**Kick-off: linear axis modules for the rental fleet**

Our customer hires out automation equipment for test rigs, trade fairs and short production runs. They need belt-driven linear axis modules in sets of two: one module with two carriages that move independently, one with a single carriage. Volume is 200 sets a year.

**Use.** Hirers bolt the modules level to their own base, add tooling, and send them back dusty and knocked about. Wearing parts should be catalogue items that the depot can change with hand tools and an arbor press.

**Performance**
- Payload: 25 kg per carriage, with its weight anywhere within the tooling bolts.
- Top speed: 2 m/s. Repeatability: 0.1 mm.
- Stroke: at least 500 mm for the single carriage, and 350 mm for each of the pair.
- A full-load overrun at 0.4 m/s during setting-up must do no damage.

**Size and mass**
- Each module: at most 950 mm long, and 200 mm high above the base.
- The set, with one motor: at most 20 kg.

**Drives.** The firm stocks one servo: 400 W, 200 V, 3,000 rpm, 1.27 N m rated and 3.8 N m peak. Its face has a 50 x 3 mm pilot and four M5 screws on a 70 mm circle. Its shaft is 14 x 30 mm with a 5 mm key. Many hirers bring their own drives, so a set is supplied at three levels:
- one carriage of the pair complete with the servo;
- the other with a bare keyed input shaft;
- the single carriage ready to take a servo with the same face.

Amplifiers and emergency stop are in the hirer's cabinet.

**Tooling.** Existing tooling plates fix with six M5 screws on a 30 x 40 mm grid.

**Cost.** Aim for a works cost of 2,500 euros a set, including the one servo but no amplifier.

Processes and suppliers are open. Please come back with a layout, and tell me plainly where a target can't be met.

**Design reasoning**

## What the memo means in numbers

A moving carriage with servo weighs about 4.2 kg, so the drive moves 29.2 kg. At 2 m/s and 3,000 rpm, the feed must be at least 40 mm a turn. The hard guide case is 25 kg on an outermost tooling bolt. Dust calls for sealed bearings and wiped guides.

## Two carriages on one rail: move the belt or the motor?

| Option | Result |
|---|---|
| Motors at the ends, running belts | The pair needs two belts side by side. A 72 mm drive head in place of each 15 mm end plate adds 114 mm and uses up the 950 mm |
| Ball screw | Two carriages need two driven nuts, and a lead of 40 mm or more |
| Rack and pinion | Two 17 x 17 x 805 steel racks weigh 3.7 kg; the set is already near 18 kg |
| Fixed belt, each carriage pulls itself along | One belt serves both carriages, and the ends stay short |

The fixed belt wins. It costs moving motors and moving leads.

The rail is 805 mm. Hoods and bumpers take 36 mm at each end and a carriage 165 mm, which leaves 568 mm for one carriage. Two carriages, with 12 mm of bumper between them, share 391 mm: either can use all of it while the other stands at its stop.

Those bumpers are two TPU pads, glued to one of the pair. Without them the carriages would meet metal to metal. Both moving at 0.4 m/s with the full load bring 2 x 2.34 = 4.7 J to 5.1 cm³ of pad, or 0.9 J/cm³. At an end it is 2.3 J on 1.7 cm³, or 1.3 J/cm³.

## Lifting the belt through the carriage

The belt lies teeth down in the rail's top channel. It passes under an idler, rises over the pulley and returns under a second idler. The idlers bend it backward. A steel-cord T5 belt accepts 30 mm idlers; an HTD 5M belt asks for about 60 mm. Two of those with the same gap would be 159 mm long, in a 165 mm carriage, and would stand above its plate.

The pulley pulls the drive head down while the idlers push up under the carriage plate, so the belt's pull closes within the carriage.

## From motor to belt

The pulley has 24 teeth, so one turn moves 120 mm and 2 m/s needs 1,000 rpm.

- Force: 1.27 N m / 0.0191 m = 66 N rated; 3.8 N m gives about 198 N peak.
- Acceleration: 198 / 29.2 = 6.8 m/s², taken as 6 after friction. Heating allows this peak for (1.27 / 3.8)² = 11% of the time, so the hirers' cycles have to be worked out.
- Belt: 400 N tension plus two carriages at peak is 796 N, against 840 N allowed. That leaves 44 N for error, so the tension has to be set with a gauge.
- Coupling: 7.5 N m against 3.8 N m.
- Shaft: 12 mm at the input, 9.5 mm under the keyway; 16 x 3,800 / (π x 9.5³) = 23 MPa. At the pulley's keyway, 11 mm, the belt bends it: 800 x 41 / 4 = 8,200 N mm, or 63 MPa; doubled for the notch, 126 against some 250 MPa for C45.
- Shaft bearings, 6001: 400 N each from belt tension; (5,000 / 400)³ is about 1,950 million turns.

A 5:1 reducer would give five times the force but only 1.2 m/s. A 3:1 reducer would keep 2 m/s with three times the force, but at peak that would overload coupling and belt, and it adds cost and length, so the motor drives directly. The price is a load inertia some 300 times the rotor's, which needs soft gains and long ramps.

## Rods, rollers and the corner bolt

Ground ball rails need milled seats. Two 10 mm hardened rods, held in an extrusion by its rolled lips, do not, and this serves the cost aim. Four grooved track rollers grip the rods. Two sit on eccentric pins that take out the play.

With the load on the corner bolt, and the near pair of rollers taking it alone, the pair carries 250 x 125 / 105 = 298 N. The loaded roller takes 298 x 81 / 51 = 473 N along its axis. The groove's 30° flanks turn this into 820 N across, or 946 N on one flank. The roller's static rating is 2.2 kN.

Three feet, each with four M5 holes for the hirer's base, support the rail, at most 378.5 mm apart. Taken as a plain 60 x 60 x 2.4 box, it sags about 0.015 mm under one carriage.

## Holding the belt in a 9 mm channel

A slider at each end holds seven belt teeth. A brass wedge of 10° presses on the belt's back and takes up differences in thickness. Two M4 screws draw the slider outward. Only 2.1 mm of floor remains under the tooth gaps, with an estimated 350 MPa from the wedge. That rules out cast aluminium, so the slider is tempered steel, which yields at about 600 MPa.

## Pieces, materials and processes

At 200 sets a year, an extrusion die and wax tooling pay; a die-casting tool for 800 end blocks does not.

| Pieces (per set) | Material | Process and its demand |
|---|---|---|
| Rail (2) | 6063-T6 | extruded; even walls, open screw ports |
| Guide rod (4) | hardened shaft steel | sawn, ends ground |
| End block (2), tail end block (2) | A356 | investment cast, milled; one casting for both |
| Belt slider (4) | 42CrMo4 | investment cast with teeth, hardened |
| Clamp plate (4) | brass C360 | milled |
| Bumper (8), pair bumper (2) | TPU | moulded; draft |
| Foot (6), carriage body (3), carriage plate (3), head housing (3), motor bracket (2) | 6061-T6 | milled; cutter radii in pockets |
| Bearing cover (6) | 6061-T6 | turned, then milled |
| Idler (6), axle sleeve (12), pulley flange (6) | 6061-T6 | turned |
| Pulley (3) | 6061-T6 | sawn from toothed bar, bored, broached |
| Plain pin (6), eccentric pin (6), roller spacer (12), idler axle (6) | 11SMnPb30 | turned |
| Drive shaft (3) | C45 | turned, milled, ground |
| Wiper (12) | felt | die cut |

Bought: servo, coupling, belts, track rollers, 6001 and 698 bearings, keys, dowels, shims, washers, nuts and screws.

## Leads

The servo has a power lead and a screened encoder lead, both with plugs. They travel with the carriage. The hirer adds the cable guide.

## Building and servicing

1. Lay the rods in the rail, roll its lips shut, and fit the feet.
2. Slide on the carriage bodies. Turn the eccentric pins from above until the play is gone.
3. Fit sliders and end blocks, push the belt along, and lift a loop through each open body.
4. Lay in the idlers, then fit plate and head. Push the shaft with its pulley through the loop.
5. Wedge and tension the belt, then fit the end bumpers, glue on the pair's two, and fit coupling, bracket and motor.

The coupling is tightened through the bracket's windows.

## Against the memo

| Target | Verdict |
|---|---|
| Strokes 500 and 350 mm | between the stops, met on the single: 568 mm; on the pair met by one carriage at a time: 391 mm with the other at its stop. At speed the stopping distance comes off both. 350 mm for both at once takes a module of 843 + 309 = 1,152 mm, plus room for the shock absorbers below, so the customer must choose between that and 950 mm |
| Length 950 mm | met: 843 mm over the belt's spare end |
| Height 200 mm | met: 181.5 mm |
| Mass 20 kg | estimated 18 kg without the changes asked for here; shock absorbers, longer rails and a reducer could use up the other 2 kg, so the set has to be weighed with them |
| Payload 25 kg | to be worked out with braking and the carriage's own weight, then tested: without them a roller takes 820 N across and 473 N along at once, and its static 2.2 kN is for load across alone |
| 2 m/s | missed at full load, even over the whole stroke: √(6 x 0.391) = 1.5 m/s on the pair, 1.85 m/s on the single; reached with 10 kg. The customer must say if that will do; if not, a 3:1 reducer with limited torque has to be worked out, at extra cost. On the pair that takes 29.2 x 2² / 0.391 = 299 N before friction, and two carriages at once would bring the belt to 400 + 2 x 299 = 998 N, against 840 N allowed. Only one may then pull so hard at a time, which the customer must accept too |
| Repeatability 0.1 mm | to be tested; missed on the pair while one pulls at peak. The belt, 0.2% longer at 400 N, then shifts the other by up to 198 / 400 x 0.002 x 385 x 385 / 1,060 = 0.14 mm, with the lifted loops counted in the belt's lengths. The customer must say if one may wait for the other |
| Overrun at 0.4 m/s | to be tested with the shock absorbers that replace the bumpers: 2.3 J at the ends, and 4.7 J between the paired carriages when both move |
| Servo face, three drive levels, tooling grid | met: 50 x 4 mm pilot bore, four M5 on 70 mm; servo, bare shaft and bracket; six M5 at 30 x 40 mm. The single carriage has no coupling yet, and the customer must say who supplies it |
| Catalogue wearing parts | met for belt, rollers and bearings, but their change with hand tools and an arbor press has to be tried; missed for the rods, which are replaced with their rail, and for pulleys, idlers, wipers and bumpers, which are made to drawing. Catalogue pulleys, idlers and wipers have to be found to fit, and the customer asked whether a whole rail will do as the rods' spare |
| Dust and knocks | not shown: bearings are sealed and rods wiped, but the belt lies open and nothing locks the carriages in transit. A lock has to be added, and both tested |
| Cost 2,500 euros | not costed; served by rolled-in rods, one end casting and, if the customer accepts the lower speed, no reducer. Shock absorbers, the transit lock and catalogue pulleys, idlers and wipers have to be costed in before release |

Further trade-offs:
- There are no limit switches. The amplifier's soft limits must keep a stopping distance at the ends and between the pair. If they fail, a full load at 2 m/s brings 29.2 x 2² / 2 = 58 J to bumpers meant for 2.3 J, and may be thrown off. Shock absorbers sized for that, and for both of the pair moving, must replace the bumpers, those between the pair too; the rail can grow by up to 107 mm to keep the strokes. The model that follows has none of the changes asked for here, and mustn't be released before they are made, the tests are passed and the customer has answered.
- The rails are laid out 280 mm apart, to leave room for a servo on the single carriage. It reaches 211.5 mm across, and the other carriages, with tooling no wider than they are, begin at 215 mm. With the rails 237.5 mm apart, the other heads would begin at 204.5 mm, in the motor's way. Hirers must keep at least the 280 mm with that motor fitted. A reducer's length comes on top.
- For brisk positioning of 25 kg, a 5:1 reducer with the same face can be added, at lower speed and with the motor's torque limited to what coupling and belt allow.

design.py (build123d, millimetres) builds the pieces and their assembly, and ends with product, the parts list, where each made piece names the folder of its shop programs. Part 1 of 2:

FILE: design.py
"""Two omega-belt linear axes on 60 mm roller rails: one with two carriages, one with one.

The toothed belt is clamped at both ends of its rail. Each carriage lifts it round two idlers
and over the pulley in its drive head, and so pulls itself along, 120 mm a turn.
"""
import math
from functools import cache

from build123d import *


# ---------------------------------------------------------------- threads and standard parts
PITCH = {3: 0.5, 4: 0.7, 5: 0.8, 6: 1.0}
CLEARANCE = {3: 3.4, 4: 4.5, 5: 5.5, 6: 6.6}
CAP_HEAD = {3: (5.5, 2.5), 4: (7, 3), 5: (8.5, 4), 6: (10, 5)}  # ISO 4762: diameter, key
BUTTON_HEAD = {4: (7.6, 2.2, 2.5)}  # ISO 7380: diameter, height, key
LOCK_NUT, WASHER = (10, 5.2, 7), (6.4, 12, 1.6)  # M6; ISO 7040: flats, thread, height; ISO 7089: bore, outside, thickness
DRILL_POINT = 140
RUN_OUT = 1.6  # pitches of drilled hole under a blind thread
LEAD_IN = 0.5
EDGE_BREAK = 0.3
DOWEL_D, DOWEL_L, DOWEL_HOLE, DOWEL_SLOT, REAM_ROOM = 4, 10, 5.5, 1.5, 1  # ISO 2338
SMALL_BEARING = (8, 11.5, 19, 6)  # 698: bore, inner ring, outside, width
SHAFT_BEARING = (12, 17.1, 28, 8)  # 6001
WAVE_WASHER, WAVE_H = (23, 27.6, 0.3), 1.4  # for a 6001: bore, outside, sheet; height at 40 N, 3.4 when free
SHIM = (20, 27.9, WAVE_H)  # DIN 988
SQUARE_NUT, SQUARE_NUT_T = 7, 3.2  # DIN 557 form, M4
SLIP_PLAY, JOURNAL_PLAY, JOURNAL_GRIP = 0.03, 0.01, 0.01  # in sleeves; g6 and m5 in inner rings
NOSE_D = 11  # shoulders that touch an inner ring only
LABEL_L, LABEL_W, LABEL_DEPTH = 27, 9, 0.8  # plain recess for the maker's badge

# ---------------------------------------------------------------- layout
RAIL_X = (-280, 0)  # a servo on C clears the other rail's carriages
CARRIAGES = {"A": (0, -160, 180), "B": (0, 204.5, 0), "C": (1, -115, 0)}  # rail, place along it, turn

# ---------------------------------------------------------------- rail; heights from its top face
RAIL_L, RAIL_W, RAIL_H, RAIL_WALL = 805, 60, 60, 2.4
RAIL_TOP_W, RAIL_NECK_W, RAIL_WAIST_Z = 50, 55, -19.5
CHANNEL_W, CHANNEL_DEPTH = 31, 9
ROD_D, ROD_X, ROD_Z, ROD_LIP = 10, 25.5, -10.5, 7
SEAT_FLARE, LIP_BEAD_W, LIP_BEAD_H = 0.1, 1.5, 0.25  # the lips as extruded, before they are rolled onto the rod
SIDE_GROOVES = ((-28, 1.6, 0.5), (-44, 2.6, 0.9), (-53, 1.6, 0.5))  # height, width, depth
END_SCREWS = ((16, -13.5), (11, -55))  # screw ports, mirrored
PORT_BOSS_D, PORT_SLIT, PORT_THREAD = 9.6, 2.2, 18
SLOT_X, SLOT_W, SLOT_LIP, SLOT_ROOM_W, SLOT_DEPTH = 22, 6.2, 3, 11.2, 9.2  # slot 6
SLOT_NUT_L, SLOT_NUT_W, SLOT_NUT_T, SLOT_NUT_END = 17, 10.6, 5, 6

# ---------------------------------------------------------------- foot
FOOT_W, FOOT_L, FOOT_T, FOOT_R = 90, 68, 12, 5
FOOT_PAD_T, FOOT_PAD, FOOT_PAD_R = 8, 15, 3.5
FOOT_HOLES = (76, 55)
FOOT_SCREW_SEAT, FOOT_SCREW_BORE = 7.5, 10
FOOT_POCKET, FOOT_POCKET_DEPTH = (28, 60), 9
FOOT_Y = (-(RAIL_L - FOOT_L) / 2, 10, (RAIL_L - FOOT_L) / 2)
POCKET_R = 5.5

# ---------------------------------------------------------------- belt and pulley, T5
# A steel-cord T5 belt may be bent backward on 30 mm, the largest idler that the carriage has room for. At 25 wide it may pull 840 N:
# it is set to 400 N (0.2% of stretch), and two carriages at peak add 396 N. Twelve teeth in mesh bear 450 N at full speed.
BELT_W, BELT_PITCH, BELT_Z, BELT_TAIL, BELT_END_GAP = 25, 5, -4, 8, 0.4
BELT_BACK, BELT_LAND = 0.57, 0.43  # back and land from the cords
TOOTH_W, TOOTH_H, TOOTH_FLANK = 2.65, 1.2, 20  # DIN 7721
GROOVE_W, GROOVE_H, TIP_R = 2.75, 1.3, 0.45  # close gaps in pulley and anchors, against backlash
LAND_Z = BELT_Z - BELT_BACK - BELT_LAND
TEETH, PULLEY_W, PULLEY_BORE = 24, 27, 14
PITCH_R = TEETH * BELT_PITCH / (2 * math.pi)
PULLEY_R = PITCH_R - BELT_LAND
FLANGE_D, FLANGE_T, FLANGE_HUB_D, FLANGE_L = 42, 1.5, 17, 3

# ---------------------------------------------------------------- end block; y inward from the rail's end
END_W, END_T, END_TOP, HOOD_L, HOOD_GAP = 62, 15, 18, 30, 0.3
HOOD_ROOM_L, HOOD_ROOF_Z, CAST_GAP, CAST_R, SEAT_STOCK = 21, 11, 0.5, 0.8, 0.5
END_SCREW_BORE, END_SCREW_SINK = 9.5, 5
TENSION_X, TENSION_Z, NOTCH_R, NOTCH_DEPTH = 25.5, 12.5, 4, 5
LOCK_X, LOCK_Y, LOCK_SEAT_Z, LOCK_SLOT_W, LOCK_SLOT_Y = 16, 12, 13.5, 9, (11, 16.5)
TAIL_SLOT_W, TAIL_SLOT_H, TAIL_SLOT_Z = 30, 5, -4.6
END_LABEL_Z = -34
PUSH_HOLE_X, PUSH_HOLE_Z = 22.3, 5.5
BUMPER_X, BUMPER_Z, BUMPER_W, BUMPER_H, BUMPER_T, BUMPER_DRAFT = 21, 13.7, 19, 8.4, 6, 2
BUMPER_NOSE_R, BUMPER_EDGE_R, BUMPER_SCREW_Z = 2.5, 0.8, 5.5
TAB_W, TAB_T, TAB_Z, TAB_R, TAB_PLAY, TAB_DRAFT = 10.8, 1.5, (1.2, 14), 2.2, 0.1, 3
TAB_SINK = TAB_T + BUTTON_HEAD[4][1] + 0.1  # tab and screw head lie under the hood's face

# ---------------------------------------------------------------- belt anchor; y from the slider's back
SLIDER_Y, SLIDER_L, SLIDER_W, SLIDER_FLOOR_Z = 1, 34, 30.4, -8.4
CHEEK_TOP_Z, CHEEK_NOSE_Z, CHEEK_SLOPE_Y = 9, 1, (24, 28)
BRIDGE_L, WING_L, WING_Z, TUNNEL_W, FIRST_GROOVE, CLAMPED_TEETH = 17.5, 15, 0.8, 26, 0.8, 7
BED_R = 0.5  # where the toothed floor hangs on the side walls
LUG_L, NUT_SLOT_Y, NUT_SLOT_W = 10.5, 4.5, 3.6
WING_W, LUG_TOP_Z = 2 * TENSION_X + SQUARE_NUT, TENSION_Z + SQUARE_NUT / 2
LOCK_THREAD, CLAMP_THREAD, JIG_POINT = 8.7, 12.5, 118
CLAMP_W, CLAMP_L, CLAMP_WEB_T, CLAMP_TOP_Z, CLAMP_LIP_R, CLAMP_SCREW_X, CLAMP_SCREW_Z = 25, 33, 4.5, 10, 2, 7, 5.5
# The wedge's travel takes up 0.44 of belt thickness and casting each way; 0.5 N m on its screws presses the belt with 1.3 kN.
WEDGE_ANGLE, WEDGE_TRAVEL, WEDGE_Z, CLAMP_SQUEEZE, CLAMP_NOSE, CLAMP_HOLE = 10, 2.5, 1.3, 0.1, 0.6, 5
WEDGE_TIP_Y, WEB_Y = WEDGE_TRAVEL - SLIDER_Y, BRIDGE_L + WEDGE_TRAVEL

# ---------------------------------------------------------------- carriage; heights from the seam under its plate
CAR_W, CAR_L, PLATE_T, BODY_H, SEAM_Z = 130, 165, 15, 39, 19
OPENING_W, OPENING_TOP_W, OPENING_SLOPE, DECK_T = 64, 54, 60, 17.5
SEAM_SLIT_W, SEAM_SLIT_L, SEAM_SLIT_H = 56, 3, 1
SKIRT_T, BAY_L, BAY_R = 3, 140, 6.5
PLATE_SCREWS = ((57.5, 63), (43, 22.5))  # mirrored both ways
PLATE_SCREW_BORE, PLATE_SCREW_SINK, PLATE_SCREW_THREAD = 11, 6.2, 13
TOOL_HOLES = [(x, y) for x in (-43, -13, 17) for y in (32.5, 72.5)] + [(55.5, y) for y in (-25, 24, 72.5)]
TOOL_THREAD = 10
BODY_DOWEL = (42, -76)  # mirrored
WINDOW_W, IDLER_ROOM_L, IDLER_ROOM_H, BELT_WINDOW_L = 31, 105, 8, 46
BODY_POCKETS = ((0, 54.5, 60, 45), (47, 0, 28, 31), (-47, 0, 28, 31), (25, -24, 13, 45), (-25, -24, 13, 45))  # x, y, width, length
PLATE_POCKETS = ((0, 52.5, 98, 29), (45, 0, 32, 28), (-45, 0, 32, 28), (38, -51, 22, 40), (-38, -51, 22, 40))
BODY_POCKET_DEPTH, PLATE_POCKET_DEPTH = 14.5, 10

ROLLER_BORE, ROLLER_RING_D, ROLLER_D, ROLLER_W, ROLLER_REACH = 8, 12, 30, 14, 18  # reach: from its axis to the rod's
ROLLER_GROOVE_R, CONTACT_ANGLE, ROLLER_Y = 5.4, 30, 52.5
ROLLER_X, ROLLING_D = ROD_X + ROLLER_REACH, 2 * ROLLER_REACH - ROD_D * math.cos(math.radians(CONTACT_ANGLE))
SPACER_D, SPACER_NOSE_L, SPACER_L = 16, 1, SEAM_Z - ROD_Z - ROLLER_W / 2 - DECK_T
PIN_HOLE, PIN_PLAY, PIN_LAND, NUT_ROOM_D, ECCENTRICITY = 6.5, 0.02, 7, 17, 0.7
PIN_HEAD_T, PIN_JOURNAL_L, PIN_PILOT_L, PIN_RUN_OUT, PIN_L = 2, ROLLER_W + SPACER_L - 0.5, 6, 2, 35.5
PIN_KEY, PIN_KEY_DEPTH, PIN_KEY_DRILL = 3, 3.5, (3.1, 4.5)
WIPER_Y, WIPER_T, WIPER_W, WIPER_H, WIPER_X, WIPER_SQUEEZE = 76, 5, 11, 13, 28.5, 1
PAIR_BUMPER, PAIR_BUMPER_T, PAIR_BUMPER_Z = (19, 12, 2), 12, -8  # width, height, corner; between carriages A and B

IDLER_D, IDLER_W, IDLER_GRIP, RIB_BORE = 30, 27, 0.015, 17  # seats about N6
IDLER_Y, IDLER_Z = PITCH_R + BELT_BACK + IDLER_D / 2, BELT_Z + IDLER_D / 2 - SEAM_Z
AXLE_L, AXLE_END_PLAY, AXLE_SLOT_R = 54, 0.4, 3.5
AXLE_SLOT, AXLE_COLLAR_L = -2 * IDLER_Z, IDLER_W - 2 * SMALL_BEARING[3] - AXLE_END_PLAY / 2
SLEEVE_D, SLEEVE_L, SLEEVE_NOSE_L, SLEEVE_CHAMFER = AXLE_SLOT - 0.1, 15.5, 2, 2.5
AXLE_SLOT_L = IDLER_W + 2 * SLEEVE_L + AXLE_END_PLAY

# ---------------------------------------------------------------- drive head; from the plate under its shaft
HEAD_Y, AXIS_Z = -23.5, 37
HEAD_W, HEAD_FRONT, HEAD_REAR, HEAD_H, HEAD_R, HEAD_CHAMFER = 60, -35, 37, 74.5, 20, 2
CHEEK_W, CHEEK_FRONT, CHEEK_H, CHEEK_R = 66, -30, 68, 12
BAND_T, BAND_W, BAND_Y, BAND_TIP_W, BAND_TIP_Y = 1, 34, -26, 18, -14.5
LEDGE_Z, LEDGE, EAR_CHAMFER = 73, ((11, 24.5), (16.5, 19)), 2.5
HEAD_LABEL_Y = 11
FIN_GROOVES, FIN_PITCH, FIN_GROOVE_W, FIN_Y, FIN_Z = 18, 3.6, 2, 31.5, 3.4
HEAD_BOLT_X, HEAD_BOLT_Y, HEAD_BOLT_SEAT = 21, 27.5, 66
RELIEF_X, RELIEF_Y, RELIEF_W, RELIEF_Z, RELIEF_R = 10.5, 33, 10, 33, 2.5
SCOOP_W, SCOOP_Z, SCOOP_ANGLE = 24, 40, 10
REAR_WINDOW, SIDE_WINDOW, FRONT_WINDOW = (10, 8, 4), (7, 8, 3), (6, 2, 2)  # width, height, depth
SIDE_WINDOW_Y, WINDOW_R = 20, 1.5
HEAD_DOWEL_Y = -28
HEAD_BORE, THROAT_W, THROAT_L, THROAT_H = 45, 33, 44, 34
COVER_SCREWS, COVER_THREAD = (27, 47), 7.5
BRACKET_THREAD = 7.1

COVER_D, COVER_T, COVER_PLAY, SPIGOT_PLAY = 53, 4, 0.4, 0.02
COVER_SCREW_BORE, COVER_SCREW_SINK = 8.4, 2.4
COVER_NIP = 0.1  # a screw's head meets the cover so far before the housing
DISH_D, DISH_STEP, DISH_HUB_D, DISH_DEPTH, COVER_HOLE = 48, 2.2, 18, 3, 13
RIBS, RIB_W, RIB_POCKET_D, RIB_POCKET_DEPTH, RIB_POCKET_R = 6, 1.6, (19, 41), 4.5, 1.6
BEARING_X = PULLEY_W / 2 + FLANGE_L
COVER_L = CHEEK_W / 2 - BEARING_X

SHAFT_D, SHAFT_IN, SHAFT_OUT, HUB_PLAY = SHAFT_BEARING[0], 66, 29.5, 0.02
JOURNAL_END, STACK_NIP = 26, 0.5  # the far shoulder stands back, so that its bearing clamps flanges and pulley
PULLEY_KEY, INPUT_KEY = (5, 20, 3, 2.3), (4, 16, 2.5, 1.8)  # DIN 6885: size, length, shaft and hub depth
KEY_GRIP = 0.03  # keyways P9
INPUT_KEY_Z, CENTRE_HOLE_D = 55, 4

# ---------------------------------------------------------------- bracket, coupling and servo
BRACKET_W, BRACKET_L, BRACKET_CORNER, BRACKET_BORE = 62, 73, 4, 47
BRACKET_FOOT_T, BRACKET_FLANGE_T, BAR_W, BAR_R = 12, 10, 22, 3.5
BRACKET_SPIGOT_L, BRACKET_FOOT_BORE, PILOT_DEPTH = 2, 42, 4
COUPLING_D, HUB_L, JAW_GAP, JAW_L, SPIDER_CORE = 30, 16, 10, 9, 15
HUB_SCREW_R, HUB_SCREW_Z, HUB_SCREW_SEAT, HUB_SLIT = 10.5, 5, 4, 1.2
SHAFT_TURN = 75
MOTOR_W, MOTOR_CORNER, MOTOR_FLANGE_T, MOTOR_BODY_L, MOTOR_L = 60, 5.5, 6.5, 72, 105.5
MOTOR_FLAT, ENCODER_FLAT, MOTOR_FLUTE_R = 34, 30, 5.5
PILOT_D, PILOT_L, MOTOR_PCD, MOTOR_SHAFT_D, MOTOR_SHAFT_L = 50, 3, 70, 14, 30  # 60 mm servo face
BRACKET_SCREWS = MOTOR_PCD / math.sqrt(2)
ROTOR_D, ROTOR_Z, AIR_GAP = 28, (16, 64), 0.4
OUTLET_W, OUTLETS = 22, ((42, 66, 11), (82, 104, 13))  # power and encoder: from, to, height
OUTLET_BASE_W, OUTLET_BASE_H, OUTLET_WELL_D, OUTLET_SCREW_D = 28, 3, 6, 4.5
LEAD_D, LEAD_Y, LEAD_BEND = 4.5, (36, 39), 15
POWER_PLUG_AT, ENCODER_PLUG_AT = (0, 83, 6), (-46, 76, 44)  # from the middle of the motor's face

UP = (Align.CENTER, Align.CENTER, Align.MIN)
DOWN = (Align.CENTER, Align.CENTER, Align.MAX)
SIDES = (-1, 1)


# ================================================================ shared features
def mirrored(points):
    return [(side * x, y) for x, y in points for side in SIDES]


def symmetric(*half):
    return [*half, *[(-x, *rest) for x, *rest in reversed(half)]]


def grid(width, length):
    return [(a * width / 2, b * length / 2) for a in SIDES for b in SIDES]


def across(y):
    """The plane across the rail at y, facing -y; its sketch axes are x and z."""
    return Plane.XZ.offset(-y)


def facing(direction, *points):
    return Locations(*[Plane(point, z_dir=direction).location for point in points])


def outline(*points):
    """A closed polygon; a third value rounds that corner."""
    with BuildSketch() as sketch:
        with BuildLine():
            Polyline(*[p[:2] for p in points], close=True)
        make_face()
        for x, y, radius in (p for p in points if len(p) == 3):
            fillet(sketch.vertices().sort_by_distance((x, y, 0))[0], radius)
    return sketch.sketch


def half_section(*points):
    """The half section (radius, z) of a round piece."""
    return (Plane.XZ * outline(*points)).face()


@cache
def drilled(d, depth, point=DRILL_POINT):
    tip = d / 2 / math.tan(math.radians(point / 2))
    with BuildPart() as hole:
        revolve(half_section((0, 0), (d / 2, 0), (d / 2, -depth), (0, -depth - tip)), Axis.Z)
    return hole.part


@cache
def tapped(size, depth, point=DRILL_POINT):
    with BuildPart() as hole:
        add(drilled(size - PITCH[size], depth + RUN_OUT * PITCH[size], point))
        Cylinder(size / 2, depth, align=DOWN)
    return hole.part


@cache
def dowel_hole():
    with BuildPart() as hole:
        add(drilled(DOWEL_D - 0.2, DOWEL_HOLE + REAM_ROOM))
        Cylinder(DOWEL_D / 2, DOWEL_HOLE, align=DOWN)
        Cone(DOWEL_D / 2, DOWEL_D / 2 + EDGE_BREAK, EDGE_BREAK, align=DOWN)
    return hole.part


@cache
def dowel_pair(x):
    """A hole that places and a slot that clocks, for two dowels at -x and x in the piece below."""
    with BuildPart() as pair:
        with BuildSketch():
            with Locations((x, 0)):
                SlotCenterToCenter(DOWEL_SLOT, DOWEL_D)
        extrude(amount=DOWEL_HOLE)
        with BuildSketch():
            with Locations((x, 0)):
                SlotCenterToCenter(DOWEL_SLOT, DOWEL_D + 2 * EDGE_BREAK)
        extrude(amount=EDGE_BREAK, taper=45)
        with facing((0, 0, -1), (-x, 0, 0)):
            add(dowel_hole())
    return pair.part


def tooth_form(width, height):
    """A belt tooth, or the gap for one. It stands on the land and points to -y."""
    tip = width / 2 - height * math.tan(math.radians(TOOTH_FLANK))
    return outline(*symmetric((tip, -height), (width / 2, 0), (width / 2, BELT_LAND)))


def rims(part, radius):
    return part.edges().filter_by(GeomType.CIRCLE).filter_by(lambda e: abs(e.radius - radius) < 1e-4)


# ================================================================ rail group
def rail_section():
    side, neck, base = RAIL_W / 2, RAIL_NECK_W / 2, -RAIL_H
    inner, slot_wall = side - RAIL_WALL, SLOT_X - SLOT_ROOM_W / 2 - RAIL_WALL
    slot_roof, ceiling = base + SLOT_DEPTH + RAIL_WALL, -CHANNEL_DEPTH - RAIL_WALL
    (upper_x, upper_z), (lower_x, lower_z) = END_SCREWS
    boss = PORT_BOSS_D / 2
    with BuildSketch() as section:
        add(outline((0, base), (side, base, 1), (side, RAIL_WAIST_Z, 1), (neck, ROD_Z - ROD_LIP), (neck, ROD_Z + ROD_LIP),
                    (RAIL_TOP_W / 2, 0, 1.5), (CHANNEL_W / 2, 0, 0.5), (CHANNEL_W / 2, -CHANNEL_DEPTH, 0.5), (0, -CHANNEL_DEPTH)))
        # the hollow with its four screw ports
        add(outline((0, base + RAIL_WALL), (lower_x - boss, base + RAIL_WALL, 1), (lower_x - boss, lower_z + boss, 4),
                    (slot_wall, lower_z + boss), (slot_wall + RAIL_WALL, slot_roof, 1), (inner, slot_roof, 1),
                    (inner, RAIL_WAIST_Z - 1, 1), (ROD_X, upper_z - boss, 1), (upper_x - boss, upper_z - boss, 4),
                    (upper_x - boss, ceiling, 1), (0, ceiling)), mode=Mode.SUBTRACT)
        for port, opening in zip(END_SCREWS, (225, 135)):
            with Locations(port):
                Circle((5 - PITCH[5]) / 2, mode=Mode.SUBTRACT)
                Rectangle(boss + 1, PORT_SLIT, rotation=opening, align=(Align.MIN, Align.CENTER), mode=Mode.SUBTRACT)
        with Locations((ROD_X, ROD_Z)):
            Circle(ROD_D / 2, mode=Mode.SUBTRACT)
        with Locations((SLOT_X, base)):
            Rectangle(SLOT_W, 2 * SLOT_DEPTH, mode=Mode.SUBTRACT)
        with Locations((SLOT_X, base + (SLOT_LIP + SLOT_DEPTH) / 2)):
            Rectangle(SLOT_ROOM_W, SLOT_DEPTH - SLOT_LIP, mode=Mode.SUBTRACT)
        for z, width, depth in SIDE_GROOVES:
            with Locations((side, z)):
                RectangleRounded(2 * depth, width, 0.4, mode=Mode.SUBTRACT)
        mirror(about=Plane.YZ)
    return section.sketch


def extruded_section():
    """The rods' seats stand open, and each lip carries the bead that is rolled down round the rod."""
    neck, mouth = RAIL_NECK_W / 2, ROD_D / 2 + SEAT_FLARE
    with BuildSketch() as section:
        add(rail_section())
        for side in SIDES:
            add(outline((side * ROD_X, ROD_Z - ROD_D / 2), (side * neck, ROD_Z - mouth), (side * neck, ROD_Z + mouth),
                        (side * ROD_X, ROD_Z + ROD_D / 2)), mode=Mode.SUBTRACT)
        with Locations(*mirrored([(neck + LIP_BEAD_H / 2, ROD_Z + lip * (mouth + LIP_BEAD_W / 2)) for lip in SIDES])):
            Rectangle(LIP_BEAD_H, LIP_BEAD_W)
    return section.sketch


def make_rail(section=rail_section):
    with BuildPart() as rail:
        with BuildSketch(Plane.XZ):
            add(section())
        extrude(amount=RAIL_L / 2, both=True)
        for end in SIDES:
            with facing((0, end, 0), *[(x, end * RAIL_L / 2, z) for x, z in mirrored(END_SCREWS)]):
                Cylinder(5 / 2, PORT_THREAD, align=DOWN, mode=Mode.SUBTRACT)
    return rail.part


def make_guide_rod():
    with BuildPart() as rod:
        Cylinder(ROD_D / 2, RAIL_L - 2 * LEAD_IN)
        chamfer(rims(rod, ROD_D / 2), LEAD_IN)
    return rod.part


def make_foot():
    with BuildPart() as foot:
        with BuildSketch():
            RectangleRounded(FOOT_W, FOOT_L, FOOT_R)
        extrude(amount=FOOT_T)
        with BuildSketch(Plane.XY.offset(FOOT_PAD_T)):  # corner pads for the mounting bolts
            with Locations(*grid(FOOT_W, FOOT_L)):
                RectangleRounded(2 * FOOT_PAD, 2 * FOOT_PAD, FOOT_PAD_R)
        extrude(amount=FOOT_T, mode=Mode.SUBTRACT)
        with BuildSketch():
            RectangleRounded(*FOOT_POCKET, POCKET_R)
        extrude(amount=FOOT_POCKET_DEPTH, mode=Mode.SUBTRACT)
        with Locations(*grid(*FOOT_HOLES)):
            Hole(CLEARANCE[5] / 2)
        with facing((0, 0, -1), (-SLOT_X, 0, 0), (SLOT_X, 0, 0)):
            CounterBoreHole(CLEARANCE[5] / 2, FOOT_SCREW_BORE / 2, FOOT_SCREW_SEAT)
    return foot.part


@cache
def end_block_casting():
    with BuildPart() as block:
        with BuildSketch(Plane.YZ):
            add(outline((-END_T, -RAIL_H), (0, -RAIL_H), (0, HOOD_GAP), (HOOD_L, HOOD_GAP), (HOOD_L, END_TOP), (-END_T, END_TOP)))
        extrude(amount=END_W / 2, both=True)
        with BuildSketch(across(HOOD_L / 2)):  # mouth toward the carriage; the roof runs level into it, so that the slider's bridge passes
            RectangleRounded(SLIDER_W + 2 * CAST_GAP, 2 * HOOD_ROOF_Z, CAST_GAP)
        extrude(amount=-HOOD_L / 2, mode=Mode.SUBTRACT)
        with BuildPart(mode=Mode.SUBTRACT) as room:  # for the belt slider and its lugs
            wall, lug = WING_W / 2 + CAST_GAP, WING_W / 2 - SQUARE_NUT - CAST_GAP
            with BuildSketch(across(SEAT_STOCK)):
                add(outline(*symmetric((wall, -END_TOP), (wall, LUG_TOP_Z + CAST_GAP), (lug, LUG_TOP_Z + CAST_GAP), (lug, HOOD_ROOF_Z))))
            extrude(amount=SEAT_STOCK - HOOD_ROOM_L)
            fillet(room.edges(), CAST_R)
    return block.part


TAB_RECESS = (TAB_W + 2 * TAB_PLAY, 2 * (TAB_Z[1] + TAB_PLAY), TAB_R)


def make_end_block():
    (upper_x, upper_z), (lower_x, lower_z) = END_SCREWS
    with BuildPart() as block:
        add(end_block_casting())
        with BuildSketch(across(-END_T)):  # counterbores; the lower pair runs out at the edge
            with Locations((-upper_x, upper_z), (upper_x, upper_z)):
                Circle(END_SCREW_BORE / 2)
            for side in SIDES:
                SlotCenterPoint((side * lower_x, -RAIL_H), (side * lower_x, lower_z), END_SCREW_BORE)
        extrude(amount=-END_SCREW_SINK, mode=Mode.SUBTRACT)
        with BuildSketch(across(-END_T)):  # corner seats of the tension screws
            with Locations(*mirrored([(TENSION_X + NOTCH_R, TENSION_Z + NOTCH_R)])):
                RectangleRounded(4 * NOTCH_R, 4 * NOTCH_R, NOTCH_R / 2)
        extrude(amount=-NOTCH_DEPTH, mode=Mode.SUBTRACT)
        with BuildSketch(across(-END_T)):
            with Locations(*mirrored(END_SCREWS)):
                Circle(CLEARANCE[5] / 2)
            with Locations(*mirrored([(TENSION_X, TENSION_Z)])):
                Circle(CLEARANCE[4] / 2)
            with Locations(*mirrored([(PUSH_HOLE_X, PUSH_HOLE_Z)])):
                Circle((4 - PITCH[4]) / 2)
        extrude(amount=-END_T - SLIDER_Y, mode=Mode.SUBTRACT)
        with BuildSketch(across(-END_T)):
            with Locations((0, END_LABEL_Z)):
                SlotOverall(LABEL_L, LABEL_W)
        extrude(amount=-LABEL_DEPTH, mode=Mode.SUBTRACT)
        for floor, width in ((LOCK_SEAT_Z, LOCK_SLOT_W), (HOOD_ROOF_Z, CLEARANCE[5])):  # stepped slots of the lock screws
            with BuildSketch(Plane.XY.offset(floor)):
                with Locations(*mirrored([(LOCK_X, sum(LOCK_SLOT_Y) / 2)])):
                    SlotCenterToCenter(LOCK_SLOT_Y[1] - LOCK_SLOT_Y[0], width, rotation=90)
            extrude(amount=END_TOP, mode=Mode.SUBTRACT)
        with BuildSketch(across(HOOD_L)):  # recesses for the bumpers' tabs and screws
            with Locations(*mirrored([(BUMPER_X, 0)])):
                RectangleRounded(*TAB_RECESS)
        extrude(amount=TAB_SINK, mode=Mode.SUBTRACT)
        with facing((0, 1, 0), *[(side * BUMPER_X, HOOD_L, BUMPER_SCREW_Z) for side in SIDES]):
            Cylinder(4 / 2, HOOD_L - HOOD_ROOM_L, align=DOWN, mode=Mode.SUBTRACT)
    return block.part


def make_tail_end_block():
    with BuildPart() as block:
        add(make_end_block())
        with BuildSketch(across(-END_T)):  # the belt's spare end comes out here
            with Locations((0, TAIL_SLOT_Z)):
                SlotOverall(TAIL_SLOT_W, TAIL_SLOT_H)
        extrude(amount=-END_T, mode=Mode.SUBTRACT)
    return block.part


def make_bumper():
    """The pad's back lies on z = 0. Its root reaches into the hood and carries the tab, so that no steel stands beside the pad."""
    low, high = (z - BUMPER_Z for z in TAB_Z)
    lean, flare = BUMPER_T * math.tan(math.radians(BUMPER_DRAFT)), TAB_SINK * math.tan(math.radians(TAB_DRAFT))
    with BuildPart() as bumper:
        with BuildSketch():
            RectangleRounded(BUMPER_W, BUMPER_H, BUMPER_EDGE_R)
        extrude(amount=BUMPER_T, taper=BUMPER_DRAFT)
        with BuildSketch(Plane.YZ):  # rounded nose
            add(outline(*symmetric((BUMPER_H / 2, 0), (BUMPER_H / 2 - lean, BUMPER_T, BUMPER_NOSE_R))))
        extrude(amount=BUMPER_W, both=True, mode=Mode.INTERSECT)
        with BuildPart():  # root and tab
            with BuildSketch():
                with Locations((0, (low + high) / 2)):
                    RectangleRounded(TAB_W, high - low, TAB_R)
            extrude(amount=-TAB_SINK, taper=BUMPER_DRAFT / 2)
            with BuildSketch(Plane.YZ):
                add(outline((high, 0), (-BUMPER_H / 2, 0), (-BUMPER_H / 2 - flare * (1 - TAB_T / TAB_SINK), TAB_T - TAB_SINK),
                            (low, TAB_T - TAB_SINK), (low, -TAB_SINK), (high, -TAB_SINK)))
            extrude(amount=TAB_W, both=True, mode=Mode.INTERSECT)
            with Locations((0, BUMPER_SCREW_Z - BUMPER_Z)):
                Hole(CLEARANCE[4] / 2)
    return bumper.part


def wedge_z(y):
    """Height of the slope that the clamp plate and the slider's bridge share."""
    return WEDGE_Z + (y - BRIDGE_L) * math.tan(math.radians(WEDGE_ANGLE))


def bed_grooves():
    """Gaps for seven belt teeth, seen along x; each runs out through the side walls under a round arch"""
    with BuildSketch() as grooves:
        with Locations(*[(FIRST_GROOVE + k * BELT_PITCH, LAND_Z) for k in range(CLAMPED_TEETH)]):
            add(tooth_form(GROOVE_W, GROOVE_H))
            with Locations((0, BELT_LAND)):
                Circle(GROOVE_W / 2)
    return grooves.sketch


@cache
def nut_slot(side):
    """Open upward and outward"""
    inner, floor = side * (TENSION_X - SQUARE_NUT / 2 - EDGE_BREAK), TENSION_Z - SQUARE_NUT / 2
    with BuildPart() as slot:
        with BuildSketch(across(NUT_SLOT_Y)):
            add(outline((inner, floor), (side * WING_W, floor), (side * WING_W, END_TOP), (inner, END_TOP)))
        extrude(amount=-NUT_SLOT_W)
    return slot.part


@cache
def belt_slider_casting():
    shoe, wing = SLIDER_W / 2, WING_W / 2
    with BuildPart() as slider:
        with BuildSketch(Plane.YZ):  # the shoe that lies in the rail's channel, with bridge and cheeks
            add(outline((0, SLIDER_FLOOR_Z), (SLIDER_L, SLIDER_FLOOR_Z), (SLIDER_L, CHEEK_NOSE_Z, CLAMP_LIP_R), (CHEEK_SLOPE_Y[1], CHEEK_NOSE_Z, CAST_R),
                        (CHEEK_SLOPE_Y[0], CHEEK_TOP_Z, CAST_R), (BRIDGE_L, CHEEK_TOP_Z), (BRIDGE_L, HOOD_ROOF_Z), (0, HOOD_ROOF_Z)))
        extrude(amount=shoe, both=True)
        with BuildSketch(across(0)):  # wings for the lock screws
            add(outline(*symmetric((shoe, LAND_Z), (shoe, WING_Z, CAST_R), (wing, WING_Z, CAST_R), (wing, HOOD_ROOF_Z))))
        extrude(amount=-WING_L)
        with BuildSketch(across(0)):  # lugs for the tension nuts
            add(outline(*symmetric((wing, HOOD_ROOF_Z - 1), (wing, LUG_TOP_Z, CAST_R), (wing - SQUARE_NUT, LUG_TOP_Z, CAST_R),
                                   (wing - SQUARE_NUT, HOOD_ROOF_Z, CAST_R))))
        extrude(amount=-LUG_L)
        for side in SIDES:
            add(nut_slot(side), mode=Mode.SUBTRACT)
        with BuildPart(mode=Mode.SUBTRACT) as bed:  # for the belt: under the bridge's slope, and open between the cheeks
            with BuildSketch(Plane.YZ):
                add(outline((0, LAND_Z), (SLIDER_L, LAND_Z), (SLIDER_L, HOOD_ROOF_Z), (BRIDGE_L, HOOD_ROOF_Z),
                            (BRIDGE_L, WEDGE_Z, CAST_R), (0, wedge_z(0))))
            extrude(amount=TUNNEL_W / 2, both=True)
            fillet([e for e in bed.edges().filter_by(Plane.YZ) if 0 < e.center().Y <= BRIDGE_L and e.center().Z > LAND_Z + 1], CAST_GAP)
            fillet(bed.edges().filter_by(Axis.Y).group_by(Axis.Z)[0], BED_R)
        with BuildSketch(Plane.YZ):
            add(bed_grooves())
        extrude(amount=SLIDER_W, both=True, mode=Mode.SUBTRACT)
    return slider.part


def make_belt_slider():
    with BuildPart() as slider:
        add(belt_slider_casting())
        with BuildSketch(across(0)):
            with Locations(*mirrored([(TENSION_X, TENSION_Z)])):
                Circle(CLEARANCE[4] / 2)
        extrude(amount=-WING_L, mode=Mode.SUBTRACT)
        with Locations(*[(side * LOCK_X, LOCK_Y - SLIDER_Y, HOOD_ROOF_Z) for side in SIDES]):
            add(drilled(5 - PITCH[5], HOOD_ROOF_Z, JIG_POINT), mode=Mode.SUBTRACT)
            Cylinder(5 / 2, LOCK_THREAD, align=DOWN, mode=Mode.SUBTRACT)
        with facing((0, 1, 0), *[(side * CLAMP_SCREW_X, BRIDGE_L, CLAMP_SCREW_Z) for side in SIDES]):
            Cylinder((4 - PITCH[4]) / 2, BRIDGE_L, align=DOWN, mode=Mode.SUBTRACT)
            Cylinder(4 / 2, CLAMP_THREAD, align=DOWN, mode=Mode.SUBTRACT)
    return slider.part


def make_clamp_plate():
    """A wedge: two screws draw it under the slider's bridge, which drives it down on the belt. Its web stays clear of the bridge."""
    under, web = BELT_Z - CLAMP_SQUEEZE, WEB_Y + CLAMP_WEB_T
    with BuildPart() as plate:
        with BuildSketch(Plane.YZ):
            add(outline((WEDGE_TIP_Y, under + CLAMP_NOSE), (WEDGE_TIP_Y + CLAMP_NOSE, under), (CLAMP_L - CLAMP_NOSE, under), (CLAMP_L, under + CLAMP_NOSE),
                        (CLAMP_L, HOOD_GAP, CLAMP_LIP_R), (web, HOOD_GAP), (web, CLAMP_TOP_Z), (WEB_Y, CLAMP_TOP_Z), (WEB_Y, wedge_z(WEB_Y)),
                        (WEDGE_TIP_Y, wedge_z(WEDGE_TIP_Y))))
        extrude(amount=CLAMP_W / 2, both=True)
        with facing((0, 1, 0), *[(side * CLAMP_SCREW_X, web, CLAMP_SCREW_Z) for side in SIDES]):
            Hole(CLAMP_HOLE / 2)
    return plate.part


# ================================================================ carriage group
PLATE_SCREW_PLACES = [place for x, y in PLATE_SCREWS for place in grid(2 * x, 2 * y)]
ROLLER_PLACES = grid(2 * ROLLER_X, 2 * ROLLER_Y)
WIPER_TOP = ROD_Z - SEAM_Z + WIPER_H / 2
OPENING_KNEE = -DECK_T - (OPENING_W - OPENING_TOP_W) / 2 * math.tan(math.radians(OPENING_SLOPE))


def make_carriage_body():
    with BuildPart() as body:
        Box(CAR_W, CAR_L, BODY_H, align=DOWN)
        fillet(body.edges().filter_by(Axis.Z), LEAD_IN)
        chamfer(body.edges().group_by(Axis.Z)[-1], EDGE_BREAK)
        with BuildSketch(Plane.XZ):  # the rail passes through both end walls
            add(outline((0, -BODY_H), (OPENING_W / 2, -BODY_H), (OPENING_W / 2, OPENING_KNEE), (OPENING_TOP_W / 2, -DECK_T), (0, -DECK_T)))
            mirror(about=Plane.YZ)
        extrude(amount=CAR_L, both=True, mode=Mode.SUBTRACT)
        with BuildSketch(Plane.XY.offset(-DECK_T)):  # roller bay inside the skirt
            RectangleRounded(CAR_W - 2 * SKIRT_T, BAY_L, BAY_R)
        extrude(amount=-BODY_H, mode=Mode.SUBTRACT)
        with BuildSketch(Plane.XY.offset(WIPER_TOP)):  # wiper pockets
            with GridLocations(0, 2 * WIPER_Y, 1, 2):
                SlotCenterToCenter(2 * (WIPER_X + WIPER_W), WIPER_T)
        extrude(amount=-BODY_H, mode=Mode.SUBTRACT)
        with BuildSketch():  # idler window
            with Locations((0, HEAD_Y)):
                RectangleRounded(WINDOW_W, IDLER_ROOM_L, POCKET_R)
        extrude(amount=-DECK_T, mode=Mode.SUBTRACT)
        with BuildSketch():  # beds of the idler axles
            with Locations((0, HEAD_Y - IDLER_Y), (0, HEAD_Y + IDLER_Y)):
                RectangleRounded(AXLE_SLOT_L, AXLE_SLOT, AXLE_SLOT_R)
        extrude(amount=-AXLE_SLOT, mode=Mode.SUBTRACT)
        with BuildSketch():
            for x, y, width, length in BODY_POCKETS:
                with Locations((x, y)):
                    RectangleRounded(width, length, POCKET_R)
        extrude(amount=-BODY_POCKET_DEPTH, mode=Mode.SUBTRACT)
        with BuildSketch():  # pry slits in the seam
            with GridLocations(0, CAR_L + 2 * SEAM_SLIT_L, 1, 2):
                RectangleRounded(SEAM_SLIT_W, 4 * SEAM_SLIT_L, AXLE_SLOT_R)
        extrude(amount=-SEAM_SLIT_H, mode=Mode.SUBTRACT)
        with Locations(*ROLLER_PLACES):  # reamed seats of the roller pins, and room for their nuts
            CounterBoreHole(PIN_HOLE / 2, NUT_ROOM_D / 2, DECK_T - PIN_LAND)
        chamfer(rims(body, PIN_HOLE / 2).group_by(Axis.Z)[0], EDGE_BREAK)
        with Locations(*PLATE_SCREW_PLACES):
            add(tapped(6, PLATE_SCREW_THREAD), mode=Mode.SUBTRACT)
        with Locations(*mirrored([BODY_DOWEL])):
            add(dowel_hole(), mode=Mode.SUBTRACT)
    return body.part


PLATE_HEAD_DOWELS = mirrored([(HEAD_BOLT_X, HEAD_Y + HEAD_DOWEL_Y)])


def make_carriage_plate():
    with BuildPart() as plate:
        Box(CAR_W, CAR_L, PLATE_T, align=UP)
        fillet(plate.edges().filter_by(Axis.Z), LEAD_IN)
        chamfer(plate.edges().filter_by(Plane.XY), EDGE_BREAK)
        for length, depth in ((IDLER_ROOM_L, IDLER_ROOM_H), (BELT_WINDOW_L, PLATE_T)):  # idler room and belt window
            with BuildSketch():
                with Locations((0, HEAD_Y)):
                    RectangleRounded(WINDOW_W, length, POCKET_R)
            extrude(amount=depth, mode=Mode.SUBTRACT)
        with BuildSketch():
            for x, y, width, length in PLATE_POCKETS:
                with Locations((x, y)):
                    RectangleRounded(width, length, POCKET_R)
        extrude(amount=PLATE_POCKET_DEPTH, mode=Mode.SUBTRACT)
        with Locations((0, BODY_DOWEL[1])):
            add(dowel_pair(BODY_DOWEL[0]), mode=Mode.SUBTRACT)
        with Locations((0, 0, PLATE_T)):
            with Locations(*PLATE_SCREW_PLACES):
                CounterBoreHole(CLEARANCE[6] / 2, PLATE_SCREW_BORE / 2, PLATE_SCREW_SINK)
            with Locations(*TOOL_HOLES):
                add(tapped(5, TOOL_THREAD), mode=Mode.SUBTRACT)
            with Locations(*mirrored([(HEAD_BOLT_X, HEAD_Y + HEAD_BOLT_Y)])):
                Hole(6 / 2)
            with Locations(*mirrored([(RELIEF_X, HEAD_Y + RELIEF_Y)])):
                Hole(5 / 2)
            with Locations(*PLATE_HEAD_DOWELS):
                add(dowel_hole(), mode=Mode.SUBTRACT)
    return plate.part


def roller_pin(offset):
    """Its head's shoulder lies on z = 0, under the roller. Pilot and M6 thread stand off the journal's axis by offset."""
    pilot, pilot_end = (PIN_HOLE - PIN_PLAY) / 2, PIN_JOURNAL_L + PIN_PILOT_L
    with BuildPart() as pin:
        Cylinder(NOSE_D / 2, PIN_HEAD_T, align=DOWN)
        Cylinder((ROLLER_BORE - JOURNAL_PLAY) / 2, PIN_JOURNAL_L, align=UP)
        with BuildPart(mode=Mode.PRIVATE) as stem:
            revolve(half_section((0, PIN_JOURNAL_L - LEAD_IN), (pilot, PIN_JOURNAL_L - LEAD_IN), (pilot, pilot_end - LEAD_IN), (6 / 2, pilot_end),
                                 (6 / 2, PIN_L - LEAD_IN), (6 / 2 - LEAD_IN, PIN_L), (0, PIN_L)), Axis.Z)
            with BuildSketch(Plane.XY.offset(PIN_L)):  # a key turns and holds it from above
                RegularPolygon(PIN_KEY / 2, 6, major_radius=False)
            extrude(amount=-PIN_KEY_DEPTH, mode=Mode.SUBTRACT)
            with Locations((0, 0, PIN_L)):
                add(drilled(*PIN_KEY_DRILL), mode=Mode.SUBTRACT)
        with Locations((0, -offset)):
            add(stem.part)
    return pin.part


def make_plain_pin():
    return roller_pin(0)


def make_eccentric_pin():
    return roller_pin(ECCENTRICITY)


def make_roller_spacer():
    with BuildPart() as spacer:
        Cylinder(NOSE_D / 2, SPACER_NOSE_L, align=UP)
        with Locations((0, 0, SPACER_L)):
            Cylinder(SPACER_D / 2, SPACER_L - SPACER_NOSE_L, align=DOWN)
        Hole(ROLLER_BORE / 2)
        chamfer(rims(spacer, ROLLER_BORE / 2).sort_by(Axis.Z)[0], EDGE_BREAK)
    return spacer.part


def make_wiper():
    """The rod's axis is z."""
    with BuildPart() as wiper:
        with BuildSketch():
            with Locations((WIPER_X - ROD_X + WIPER_W / 2, 0)):
                Rectangle(WIPER_W, WIPER_H)
            Circle(ROD_D / 2 - WIPER_SQUEEZE, mode=Mode.SUBTRACT)
        extrude(amount=WIPER_T / 2, both=True)
    return wiper.part


def make_pair_bumper():
    """Its glued back lies on z = 0."""
    with BuildPart() as bumper:
        with BuildSketch():
            RectangleRounded(*PAIR_BUMPER)
        extrude(amount=PAIR_BUMPER_T, taper=BUMPER_DRAFT)
    return bumper.part


def make_idler():
    seat = (SMALL_BEARING[2] - IDLER_GRIP) / 2
    with BuildPart() as idler:
        Cylinder(IDLER_D / 2, IDLER_W)
        for end in SIDES:
            with facing((0, 0, end), (0, 0, end * IDLER_W / 2)):
                CounterBoreHole(RIB_BORE / 2, seat, SMALL_BEARING[3])
        chamfer(rims(idler, IDLER_D / 2) + rims(idler, seat).sort_by(Axis.Z)[::3], LEAD_IN)
    return idler.part


def make_idler_axle():
    with BuildPart() as axle:
        Cylinder((SMALL_BEARING[0] - SLIP_PLAY) / 2, AXLE_L)
        chamfer(axle.edges().filter_by(GeomType.CIRCLE), LEAD_IN)
        Cylinder((SMALL_BEARING[0] - JOURNAL_PLAY) / 2, IDLER_W - 2 * LEAD_IN)
        Cylinder(NOSE_D / 2, AXLE_COLLAR_L)
    return axle.part


def make_axle_sleeve():
    with BuildPart() as sleeve:
        Cylinder(NOSE_D / 2, SLEEVE_NOSE_L, align=UP)
        with Locations((0, 0, SLEEVE_L)):
            Cylinder(SLEEVE_D / 2, SLEEVE_L - SLEEVE_NOSE_L, align=DOWN)
        chamfer(rims(sleeve, SLEEVE_D / 2).sort_by(Axis.Z)[-1], SLEEVE_CHAMFER)
        Hole(SMALL_BEARING[0] / 2)
        chamfer(rims(sleeve, SMALL_BEARING[0] / 2).sort_by(Axis.Z)[0], EDGE_BREAK)
    return sleeve.part


# ================================================================ drive group
def head_profile(front, height, radius):
    """Corners (y, z) of the head as seen along the shaft."""
    return (front, 0), (HEAD_REAR, 0), (HEAD_REAR, height), (front, height, radius)


CORE_PROFILE = head_profile(HEAD_FRONT, HEAD_H, HEAD_R)
CHEEK_PROFILE = head_profile(CHEEK_FRONT, CHEEK_H, CHEEK_R)
BAND_PROFILE = head_profile(HEAD_FRONT - BAND_T, HEAD_H + BAND_T, HEAD_R + BAND_T)
BAND_PLAN = symmetric((BAND_W / 2, 2 * HEAD_FRONT), (BAND_W / 2, BAND_Y), (BAND_TIP_W / 2, BAND_TIP_Y))
LEDGE_PLAN = symmetric((*LEDGE[0], POCKET_R), (*LEDGE[1], POCKET_R), (HEAD_REAR + 6, LEDGE[1][1]), (HEAD_REAR + 6, HEAD_REAR + 6))


def make_head_housing():
    with BuildPart() as head:
        with BuildSketch(Plane.YZ):  # raised band down the front
            add(outline(*BAND_PROFILE))
        extrude(amount=HEAD_W / 2, both=True)
        with BuildSketch():
            add(outline(*BAND_PLAN))
        extrude(amount=2 * HEAD_H, mode=Mode.INTERSECT)
        with BuildPart() as core:
            with BuildSketch(Plane.YZ):
                add(outline(*CORE_PROFILE))
            extrude(amount=HEAD_W / 2, both=True)
            chamfer([e for e in core.edges().filter_by(Plane.YZ) if e.center().Z > 1 and e.center().Y < HEAD_REAR - 1], HEAD_CHAMFER)
        with BuildSketch(Plane.YZ):  # mounting cheeks
            add(outline(*CHEEK_PROFILE))
            with Locations(*[(HEAD_REAR, FIN_Z + k * FIN_PITCH) for k in range(FIN_GROOVES)]):
                SlotCenterToCenter(2 * (HEAD_REAR - FIN_Y), FIN_GROOVE_W, mode=Mode.SUBTRACT)
            with Locations((SIDE_WINDOW_Y, 0)):
                RectangleRounded(SIDE_WINDOW[0], 2 * SIDE_WINDOW[1], WINDOW_R, mode=Mode.SUBTRACT)
        extrude(amount=CHEEK_W / 2, both=True)
        with BuildSketch(Plane.XY.offset(LEDGE_Z)):
            add(outline(*LEDGE_PLAN))
        extrude(amount=HEAD_H, mode=Mode.SUBTRACT)
        with BuildSketch(Plane.YZ):  # bevel along the ledge's rear edge
            add(outline((HEAD_REAR, LEDGE_Z - EAR_CHAMFER), (HEAD_REAR, LEDGE_Z), (HEAD_REAR - EAR_CHAMFER, LEDGE_Z)))
        extrude(amount=HEAD_W, both=True, mode=Mode.SUBTRACT)
        with BuildSketch(Plane.XY.offset(HEAD_H)):
            with Locations((0, HEAD_LABEL_Y)):
                SlotOverall(LABEL_L, LABEL_W)
        extrude(amount=-LABEL_DEPTH, mode=Mode.SUBTRACT)
        # the back leans in between the two bolt ears
        with BuildSketch(Plane(Location((0, HEAD_REAR, SCOOP_Z), (SCOOP_ANGLE, 0, 0)))):
            add(outline(*symmetric((SCOOP_W / 2, 0), (SCOOP_W, SCOOP_W / 2))))
        extrude(amount=HEAD_H, both=True, mode=Mode.SUBTRACT)
        with Locations(*[(side * RELIEF_X, RELIEF_Y, HEAD_H) for side in SIDES]):  # screw reliefs, open to the back
            CounterBoreHole(CLEARANCE[5] / 2, RELIEF_W / 2, HEAD_H - RELIEF_Z)
        with BuildSketch(across(RELIEF_Y)):
            with Locations(*mirrored([(RELIEF_X, HEAD_H)])):
                RectangleRounded(RELIEF_W, 2 * (HEAD_H - RELIEF_Z), RELIEF_R)
        extrude(amount=-RELIEF_W, mode=Mode.SUBTRACT)
        with Locations(*[(side * HEAD_BOLT_X, HEAD_BOLT_Y, HEAD_H) for side in SIDES]):
            CounterBoreHole(CLEARANCE[6] / 2, PLATE_SCREW_BORE / 2, HEAD_H - HEAD_BOLT_SEAT)
        with BuildSketch(across(HEAD_REAR)):  # windows at the foot
            with GridLocations(2 * HEAD_BOLT_X, 0, 2, 1):
                RectangleRounded(REAR_WINDOW[0], 2 * REAR_WINDOW[1], WINDOW_R)
        extrude(amount=REAR_WINDOW[2], mode=Mode.SUBTRACT)
        with BuildSketch():
            with Locations(*mirrored([(HEAD_BOLT_X, HEAD_FRONT)])):
                RectangleRounded(FRONT_WINDOW[0], 2 * FRONT_WINDOW[2], WINDOW_R)
        extrude(amount=FRONT_WINDOW[1], mode=Mode.SUBTRACT)
        with BuildSketch():  # the belt comes up through this throat
            RectangleRounded(THROAT_W, THROAT_L, BAY_R)
        extrude(amount=THROAT_H, mode=Mode.SUBTRACT)
        with Locations((0, HEAD_DOWEL_Y)):
            add(dowel_pair(HEAD_BOLT_X), mode=Mode.SUBTRACT)
        with Locations(*[Plane((side * CHEEK_W / 2, 0, AXIS_Z), x_dir=(0, 1, 0), z_dir=(side, 0, 0)) for side in SIDES]):
            Cylinder(HEAD_BORE / 2, CHEEK_W / 2, align=DOWN, mode=Mode.SUBTRACT)
            Cylinder((COVER_D + COVER_PLAY) / 2, COVER_T, align=DOWN, mode=Mode.SUBTRACT)
            with Locations((0, 0, -COVER_T)):
                Cone(HEAD_BORE / 2, HEAD_BORE / 2 + LEAD_IN, LEAD_IN, align=DOWN, mode=Mode.SUBTRACT)
                with GridLocations(*COVER_SCREWS, 2, 2):
                    Cylinder(CLEARANCE[4] / 2, COVER_T, align=UP, mode=Mode.SUBTRACT)
                    add(tapped(4, COVER_THREAD), mode=Mode.SUBTRACT)
            with GridLocations(*COVER_SCREWS, 2, 2):
                Cylinder(COVER_SCREW_BORE / 2, COVER_SCREW_SINK + COVER_NIP, align=DOWN, mode=Mode.SUBTRACT)
            with GridLocations(BRACKET_SCREWS, BRACKET_SCREWS, 2, 2):
                add(tapped(4, BRACKET_THREAD), mode=Mode.SUBTRACT)
    return head.part

def rib_pocket():
    """The hollow between the rib along y and the next one."""
    with BuildSketch() as pocket:
        Circle(RIB_POCKET_D[1] / 2)
        Circle(RIB_POCKET_D[0] / 2, mode=Mode.SUBTRACT)
        for turn in (0, 180 - 360 / RIBS):
            with PolarLocations((RIB_W + COVER_D) / 2, 1, start_angle=turn):
                Rectangle(COVER_D, COVER_D, mode=Mode.INTERSECT)
        fillet(pocket.vertices(), RIB_POCKET_R)
    return pocket.sketch


COVER_SEAT_L = SHAFT_BEARING[3] + WAVE_H  # behind the bearing lies a shim at the input end, and a wave washer at the other


def make_bearing_cover():
    """Its outer face lies on z = 0."""
    spigot, seat, shoulder = (HEAD_BORE - SPIGOT_PLAY) / 2, SHAFT_BEARING[2] / 2, COVER_SEAT_L - COVER_L
    with BuildPart() as cover:
        revolve(half_section(
            (COVER_HOLE / 2, -DISH_DEPTH), (DISH_HUB_D / 2, -DISH_DEPTH), (DISH_D / 2, -DISH_STEP), (DISH_D / 2, 0),
            (COVER_D / 2 - EDGE_BREAK, 0), (COVER_D / 2, -EDGE_BREAK), (COVER_D / 2, -COVER_T), (spigot, -COVER_T),
            (spigot, LEAD_IN - COVER_L), (spigot - LEAD_IN, -COVER_L), (seat + LEAD_IN, -COVER_L), (seat, LEAD_IN - COVER_L),
            (seat, shoulder), (COVER_HOLE / 2, shoulder)), Axis.Z)
        with BuildSketch():
            with PolarLocations(0, RIBS):
                add(rib_pocket())
        extrude(amount=-RIB_POCKET_DEPTH, mode=Mode.SUBTRACT)
        with GridLocations(*COVER_SCREWS[::-1], 2, 2):  # the screws' heads bear on scallops in the rim
            Cylinder(COVER_SCREW_BORE / 2, COVER_SCREW_SINK, align=DOWN, mode=Mode.SUBTRACT)
            Cylinder(CLEARANCE[4] / 2, COVER_T, align=DOWN, mode=Mode.SUBTRACT)
    return cover.part


def make_drive_shaft():
    """The pulley's middle lies on z = 0, the input end toward +z."""
    journal, free, hub = (SHAFT_D + JOURNAL_GRIP) / 2, (SHAFT_D - HUB_PLAY) / 2, (PULLEY_BORE - HUB_PLAY) / 2
    centre = CENTRE_HOLE_D / 2 * math.tan(math.radians(60))
    with BuildPart() as shaft:
        revolve(half_section(
            (0, centre - SHAFT_OUT), (CENTRE_HOLE_D / 2, -SHAFT_OUT), (journal - LEAD_IN, -SHAFT_OUT), (journal, LEAD_IN - SHAFT_OUT),
            (journal, STACK_NIP - BEARING_X), (hub - EDGE_BREAK, STACK_NIP - BEARING_X), (hub, STACK_NIP - BEARING_X + EDGE_BREAK),
            (hub, BEARING_X - EDGE_BREAK), (hub - EDGE_BREAK, BEARING_X), (journal, BEARING_X),
            (journal, JOURNAL_END), (free, JOURNAL_END), (free, SHAFT_IN - LEAD_IN), (free - LEAD_IN, SHAFT_IN),
            (CENTRE_HOLE_D / 2, SHAFT_IN), (0, SHAFT_IN - centre)), Axis.Z)
        for (size, length, depth, _), d, z in ((PULLEY_KEY, PULLEY_BORE, 0), (INPUT_KEY, SHAFT_D, INPUT_KEY_Z)):
            with BuildSketch(Plane.YZ.offset(d / 2 - depth)):
                with Locations((0, z)):
                    SlotOverall(length, size - KEY_GRIP, rotation=90)
            extrude(amount=size, mode=Mode.SUBTRACT)
    return shaft.part


def pulley_section():
    with BuildSketch() as section:
        Circle(PULLEY_R)
        with PolarLocations(PULLEY_R, TEETH):
            add(tooth_form(GROOVE_W, GROOVE_H), rotation=-90, mode=Mode.SUBTRACT)
        fillet([v for v in section.vertices() if math.hypot(v.X, v.Y) > PULLEY_R - 0.01], TIP_R)
    return section.sketch


def make_pulley():
    with BuildPart() as pulley:
        extrude(pulley_section(), amount=PULLEY_W / 2, both=True)
        Hole(PULLEY_BORE / 2)
        chamfer(rims(pulley, PULLEY_BORE / 2), LEAD_IN)
        Box(PULLEY_BORE / 2 + PULLEY_KEY[3], PULLEY_KEY[0], PULLEY_W, align=(Align.MIN, Align.CENTER, Align.CENTER), mode=Mode.SUBTRACT)
    return pulley.part


def make_pulley_flange():
    """Guides the belt; its hub is the spacer between pulley and bearing."""
    with BuildPart() as flange:
        Cylinder(FLANGE_D / 2, FLANGE_T, align=UP)
        Cylinder(FLANGE_HUB_D / 2, FLANGE_L, align=UP)
        Hole(PULLEY_BORE / 2)
        chamfer(flange.edges().group_by(Axis.Z)[0], LEAD_IN)
    return flange.part


def octagon(width, corner):
    half = width / 2
    return symmetric((half - corner, -half), (half, corner - half), (half, half - corner), (half - corner, half))


MOTOR_SCREWS = grid(BRACKET_SCREWS, BRACKET_SCREWS)
BAR_L = BRACKET_L - BRACKET_FOOT_T - BRACKET_FLANGE_T


def make_motor_bracket():
    """Its foot lies on z = 0; the far face is the 60 mm servo's: pilot 50, four M5 on a 70 circle."""
    with BuildPart() as bracket:
        with BuildSketch():
            add(outline(*octagon(BRACKET_W, BRACKET_CORNER)))
        extrude(amount=BRACKET_L)
        Cylinder((DISH_D - SPIGOT_PLAY) / 2, BRACKET_SPIGOT_L, align=DOWN)
        chamfer(bracket.edges().sort_by(Axis.Z)[0], EDGE_BREAK)
        with GridLocations(*COVER_SCREWS[::-1], 2, 2):  # the spigot clears the cover's screws
            Cylinder(COVER_SCREW_BORE / 2, BRACKET_SPIGOT_L, align=DOWN, mode=Mode.SUBTRACT)
        with Locations((0, 0, BRACKET_L)):
            CounterBoreHole(BRACKET_FOOT_BORE / 2, PILOT_D / 2, PILOT_DEPTH)
            Cylinder(BRACKET_BORE / 2, BRACKET_L - BRACKET_FOOT_T, align=DOWN, mode=Mode.SUBTRACT)
            with Locations(*MOTOR_SCREWS):
                Cylinder(5 / 2, BRACKET_FLANGE_T, align=DOWN, mode=Mode.SUBTRACT)
        chamfer(rims(bracket, PILOT_D / 2).sort_by(Axis.Z)[-1], LEAD_IN)
        for side in SIDES:  # four corner windows leave four bars
            with BuildSketch(Plane.YZ.offset(side * BAR_W / 2)):
                with Locations(*mirrored([((BAR_W + BRACKET_W) / 2, BRACKET_FOOT_T + BAR_L / 2)])):
                    RectangleRounded(BRACKET_W, BAR_L, BAR_R)
            extrude(amount=side * BRACKET_W, mode=Mode.SUBTRACT)
        with GridLocations(BRACKET_SCREWS, BRACKET_SCREWS, 2, 2):
            Cylinder(CLEARANCE[4] / 2, BRACKET_FOOT_T, align=UP, mode=Mode.SUBTRACT)
        with BuildSketch(Plane.YZ.offset(BRACKET_W / 2)):
            with Locations((0, BRACKET_FOOT_T + BAR_L / 2)):
                SlotOverall(LABEL_L, LABEL_W, rotation=90)
        extrude(amount=-LABEL_DEPTH, mode=Mode.SUBTRACT)
    return bracket.part


# ================================================================ bought parts
def make_cap_screw(size, length):
    head, key = CAP_HEAD[size]
    with BuildPart() as screw:
        Cylinder(head / 2, size, align=UP)
        Cylinder(size / 2, length, align=DOWN)
        ends = screw.edges().filter_by(GeomType.CIRCLE).sort_by(Axis.Z)
        chamfer([ends[0], ends[-1]], size / 10)
        with BuildSketch(Plane.XY.offset(size)):
            RegularPolygon(key / 2, 6, major_radius=False)
        extrude(amount=-0.55 * size, mode=Mode.SUBTRACT)
    return screw.part
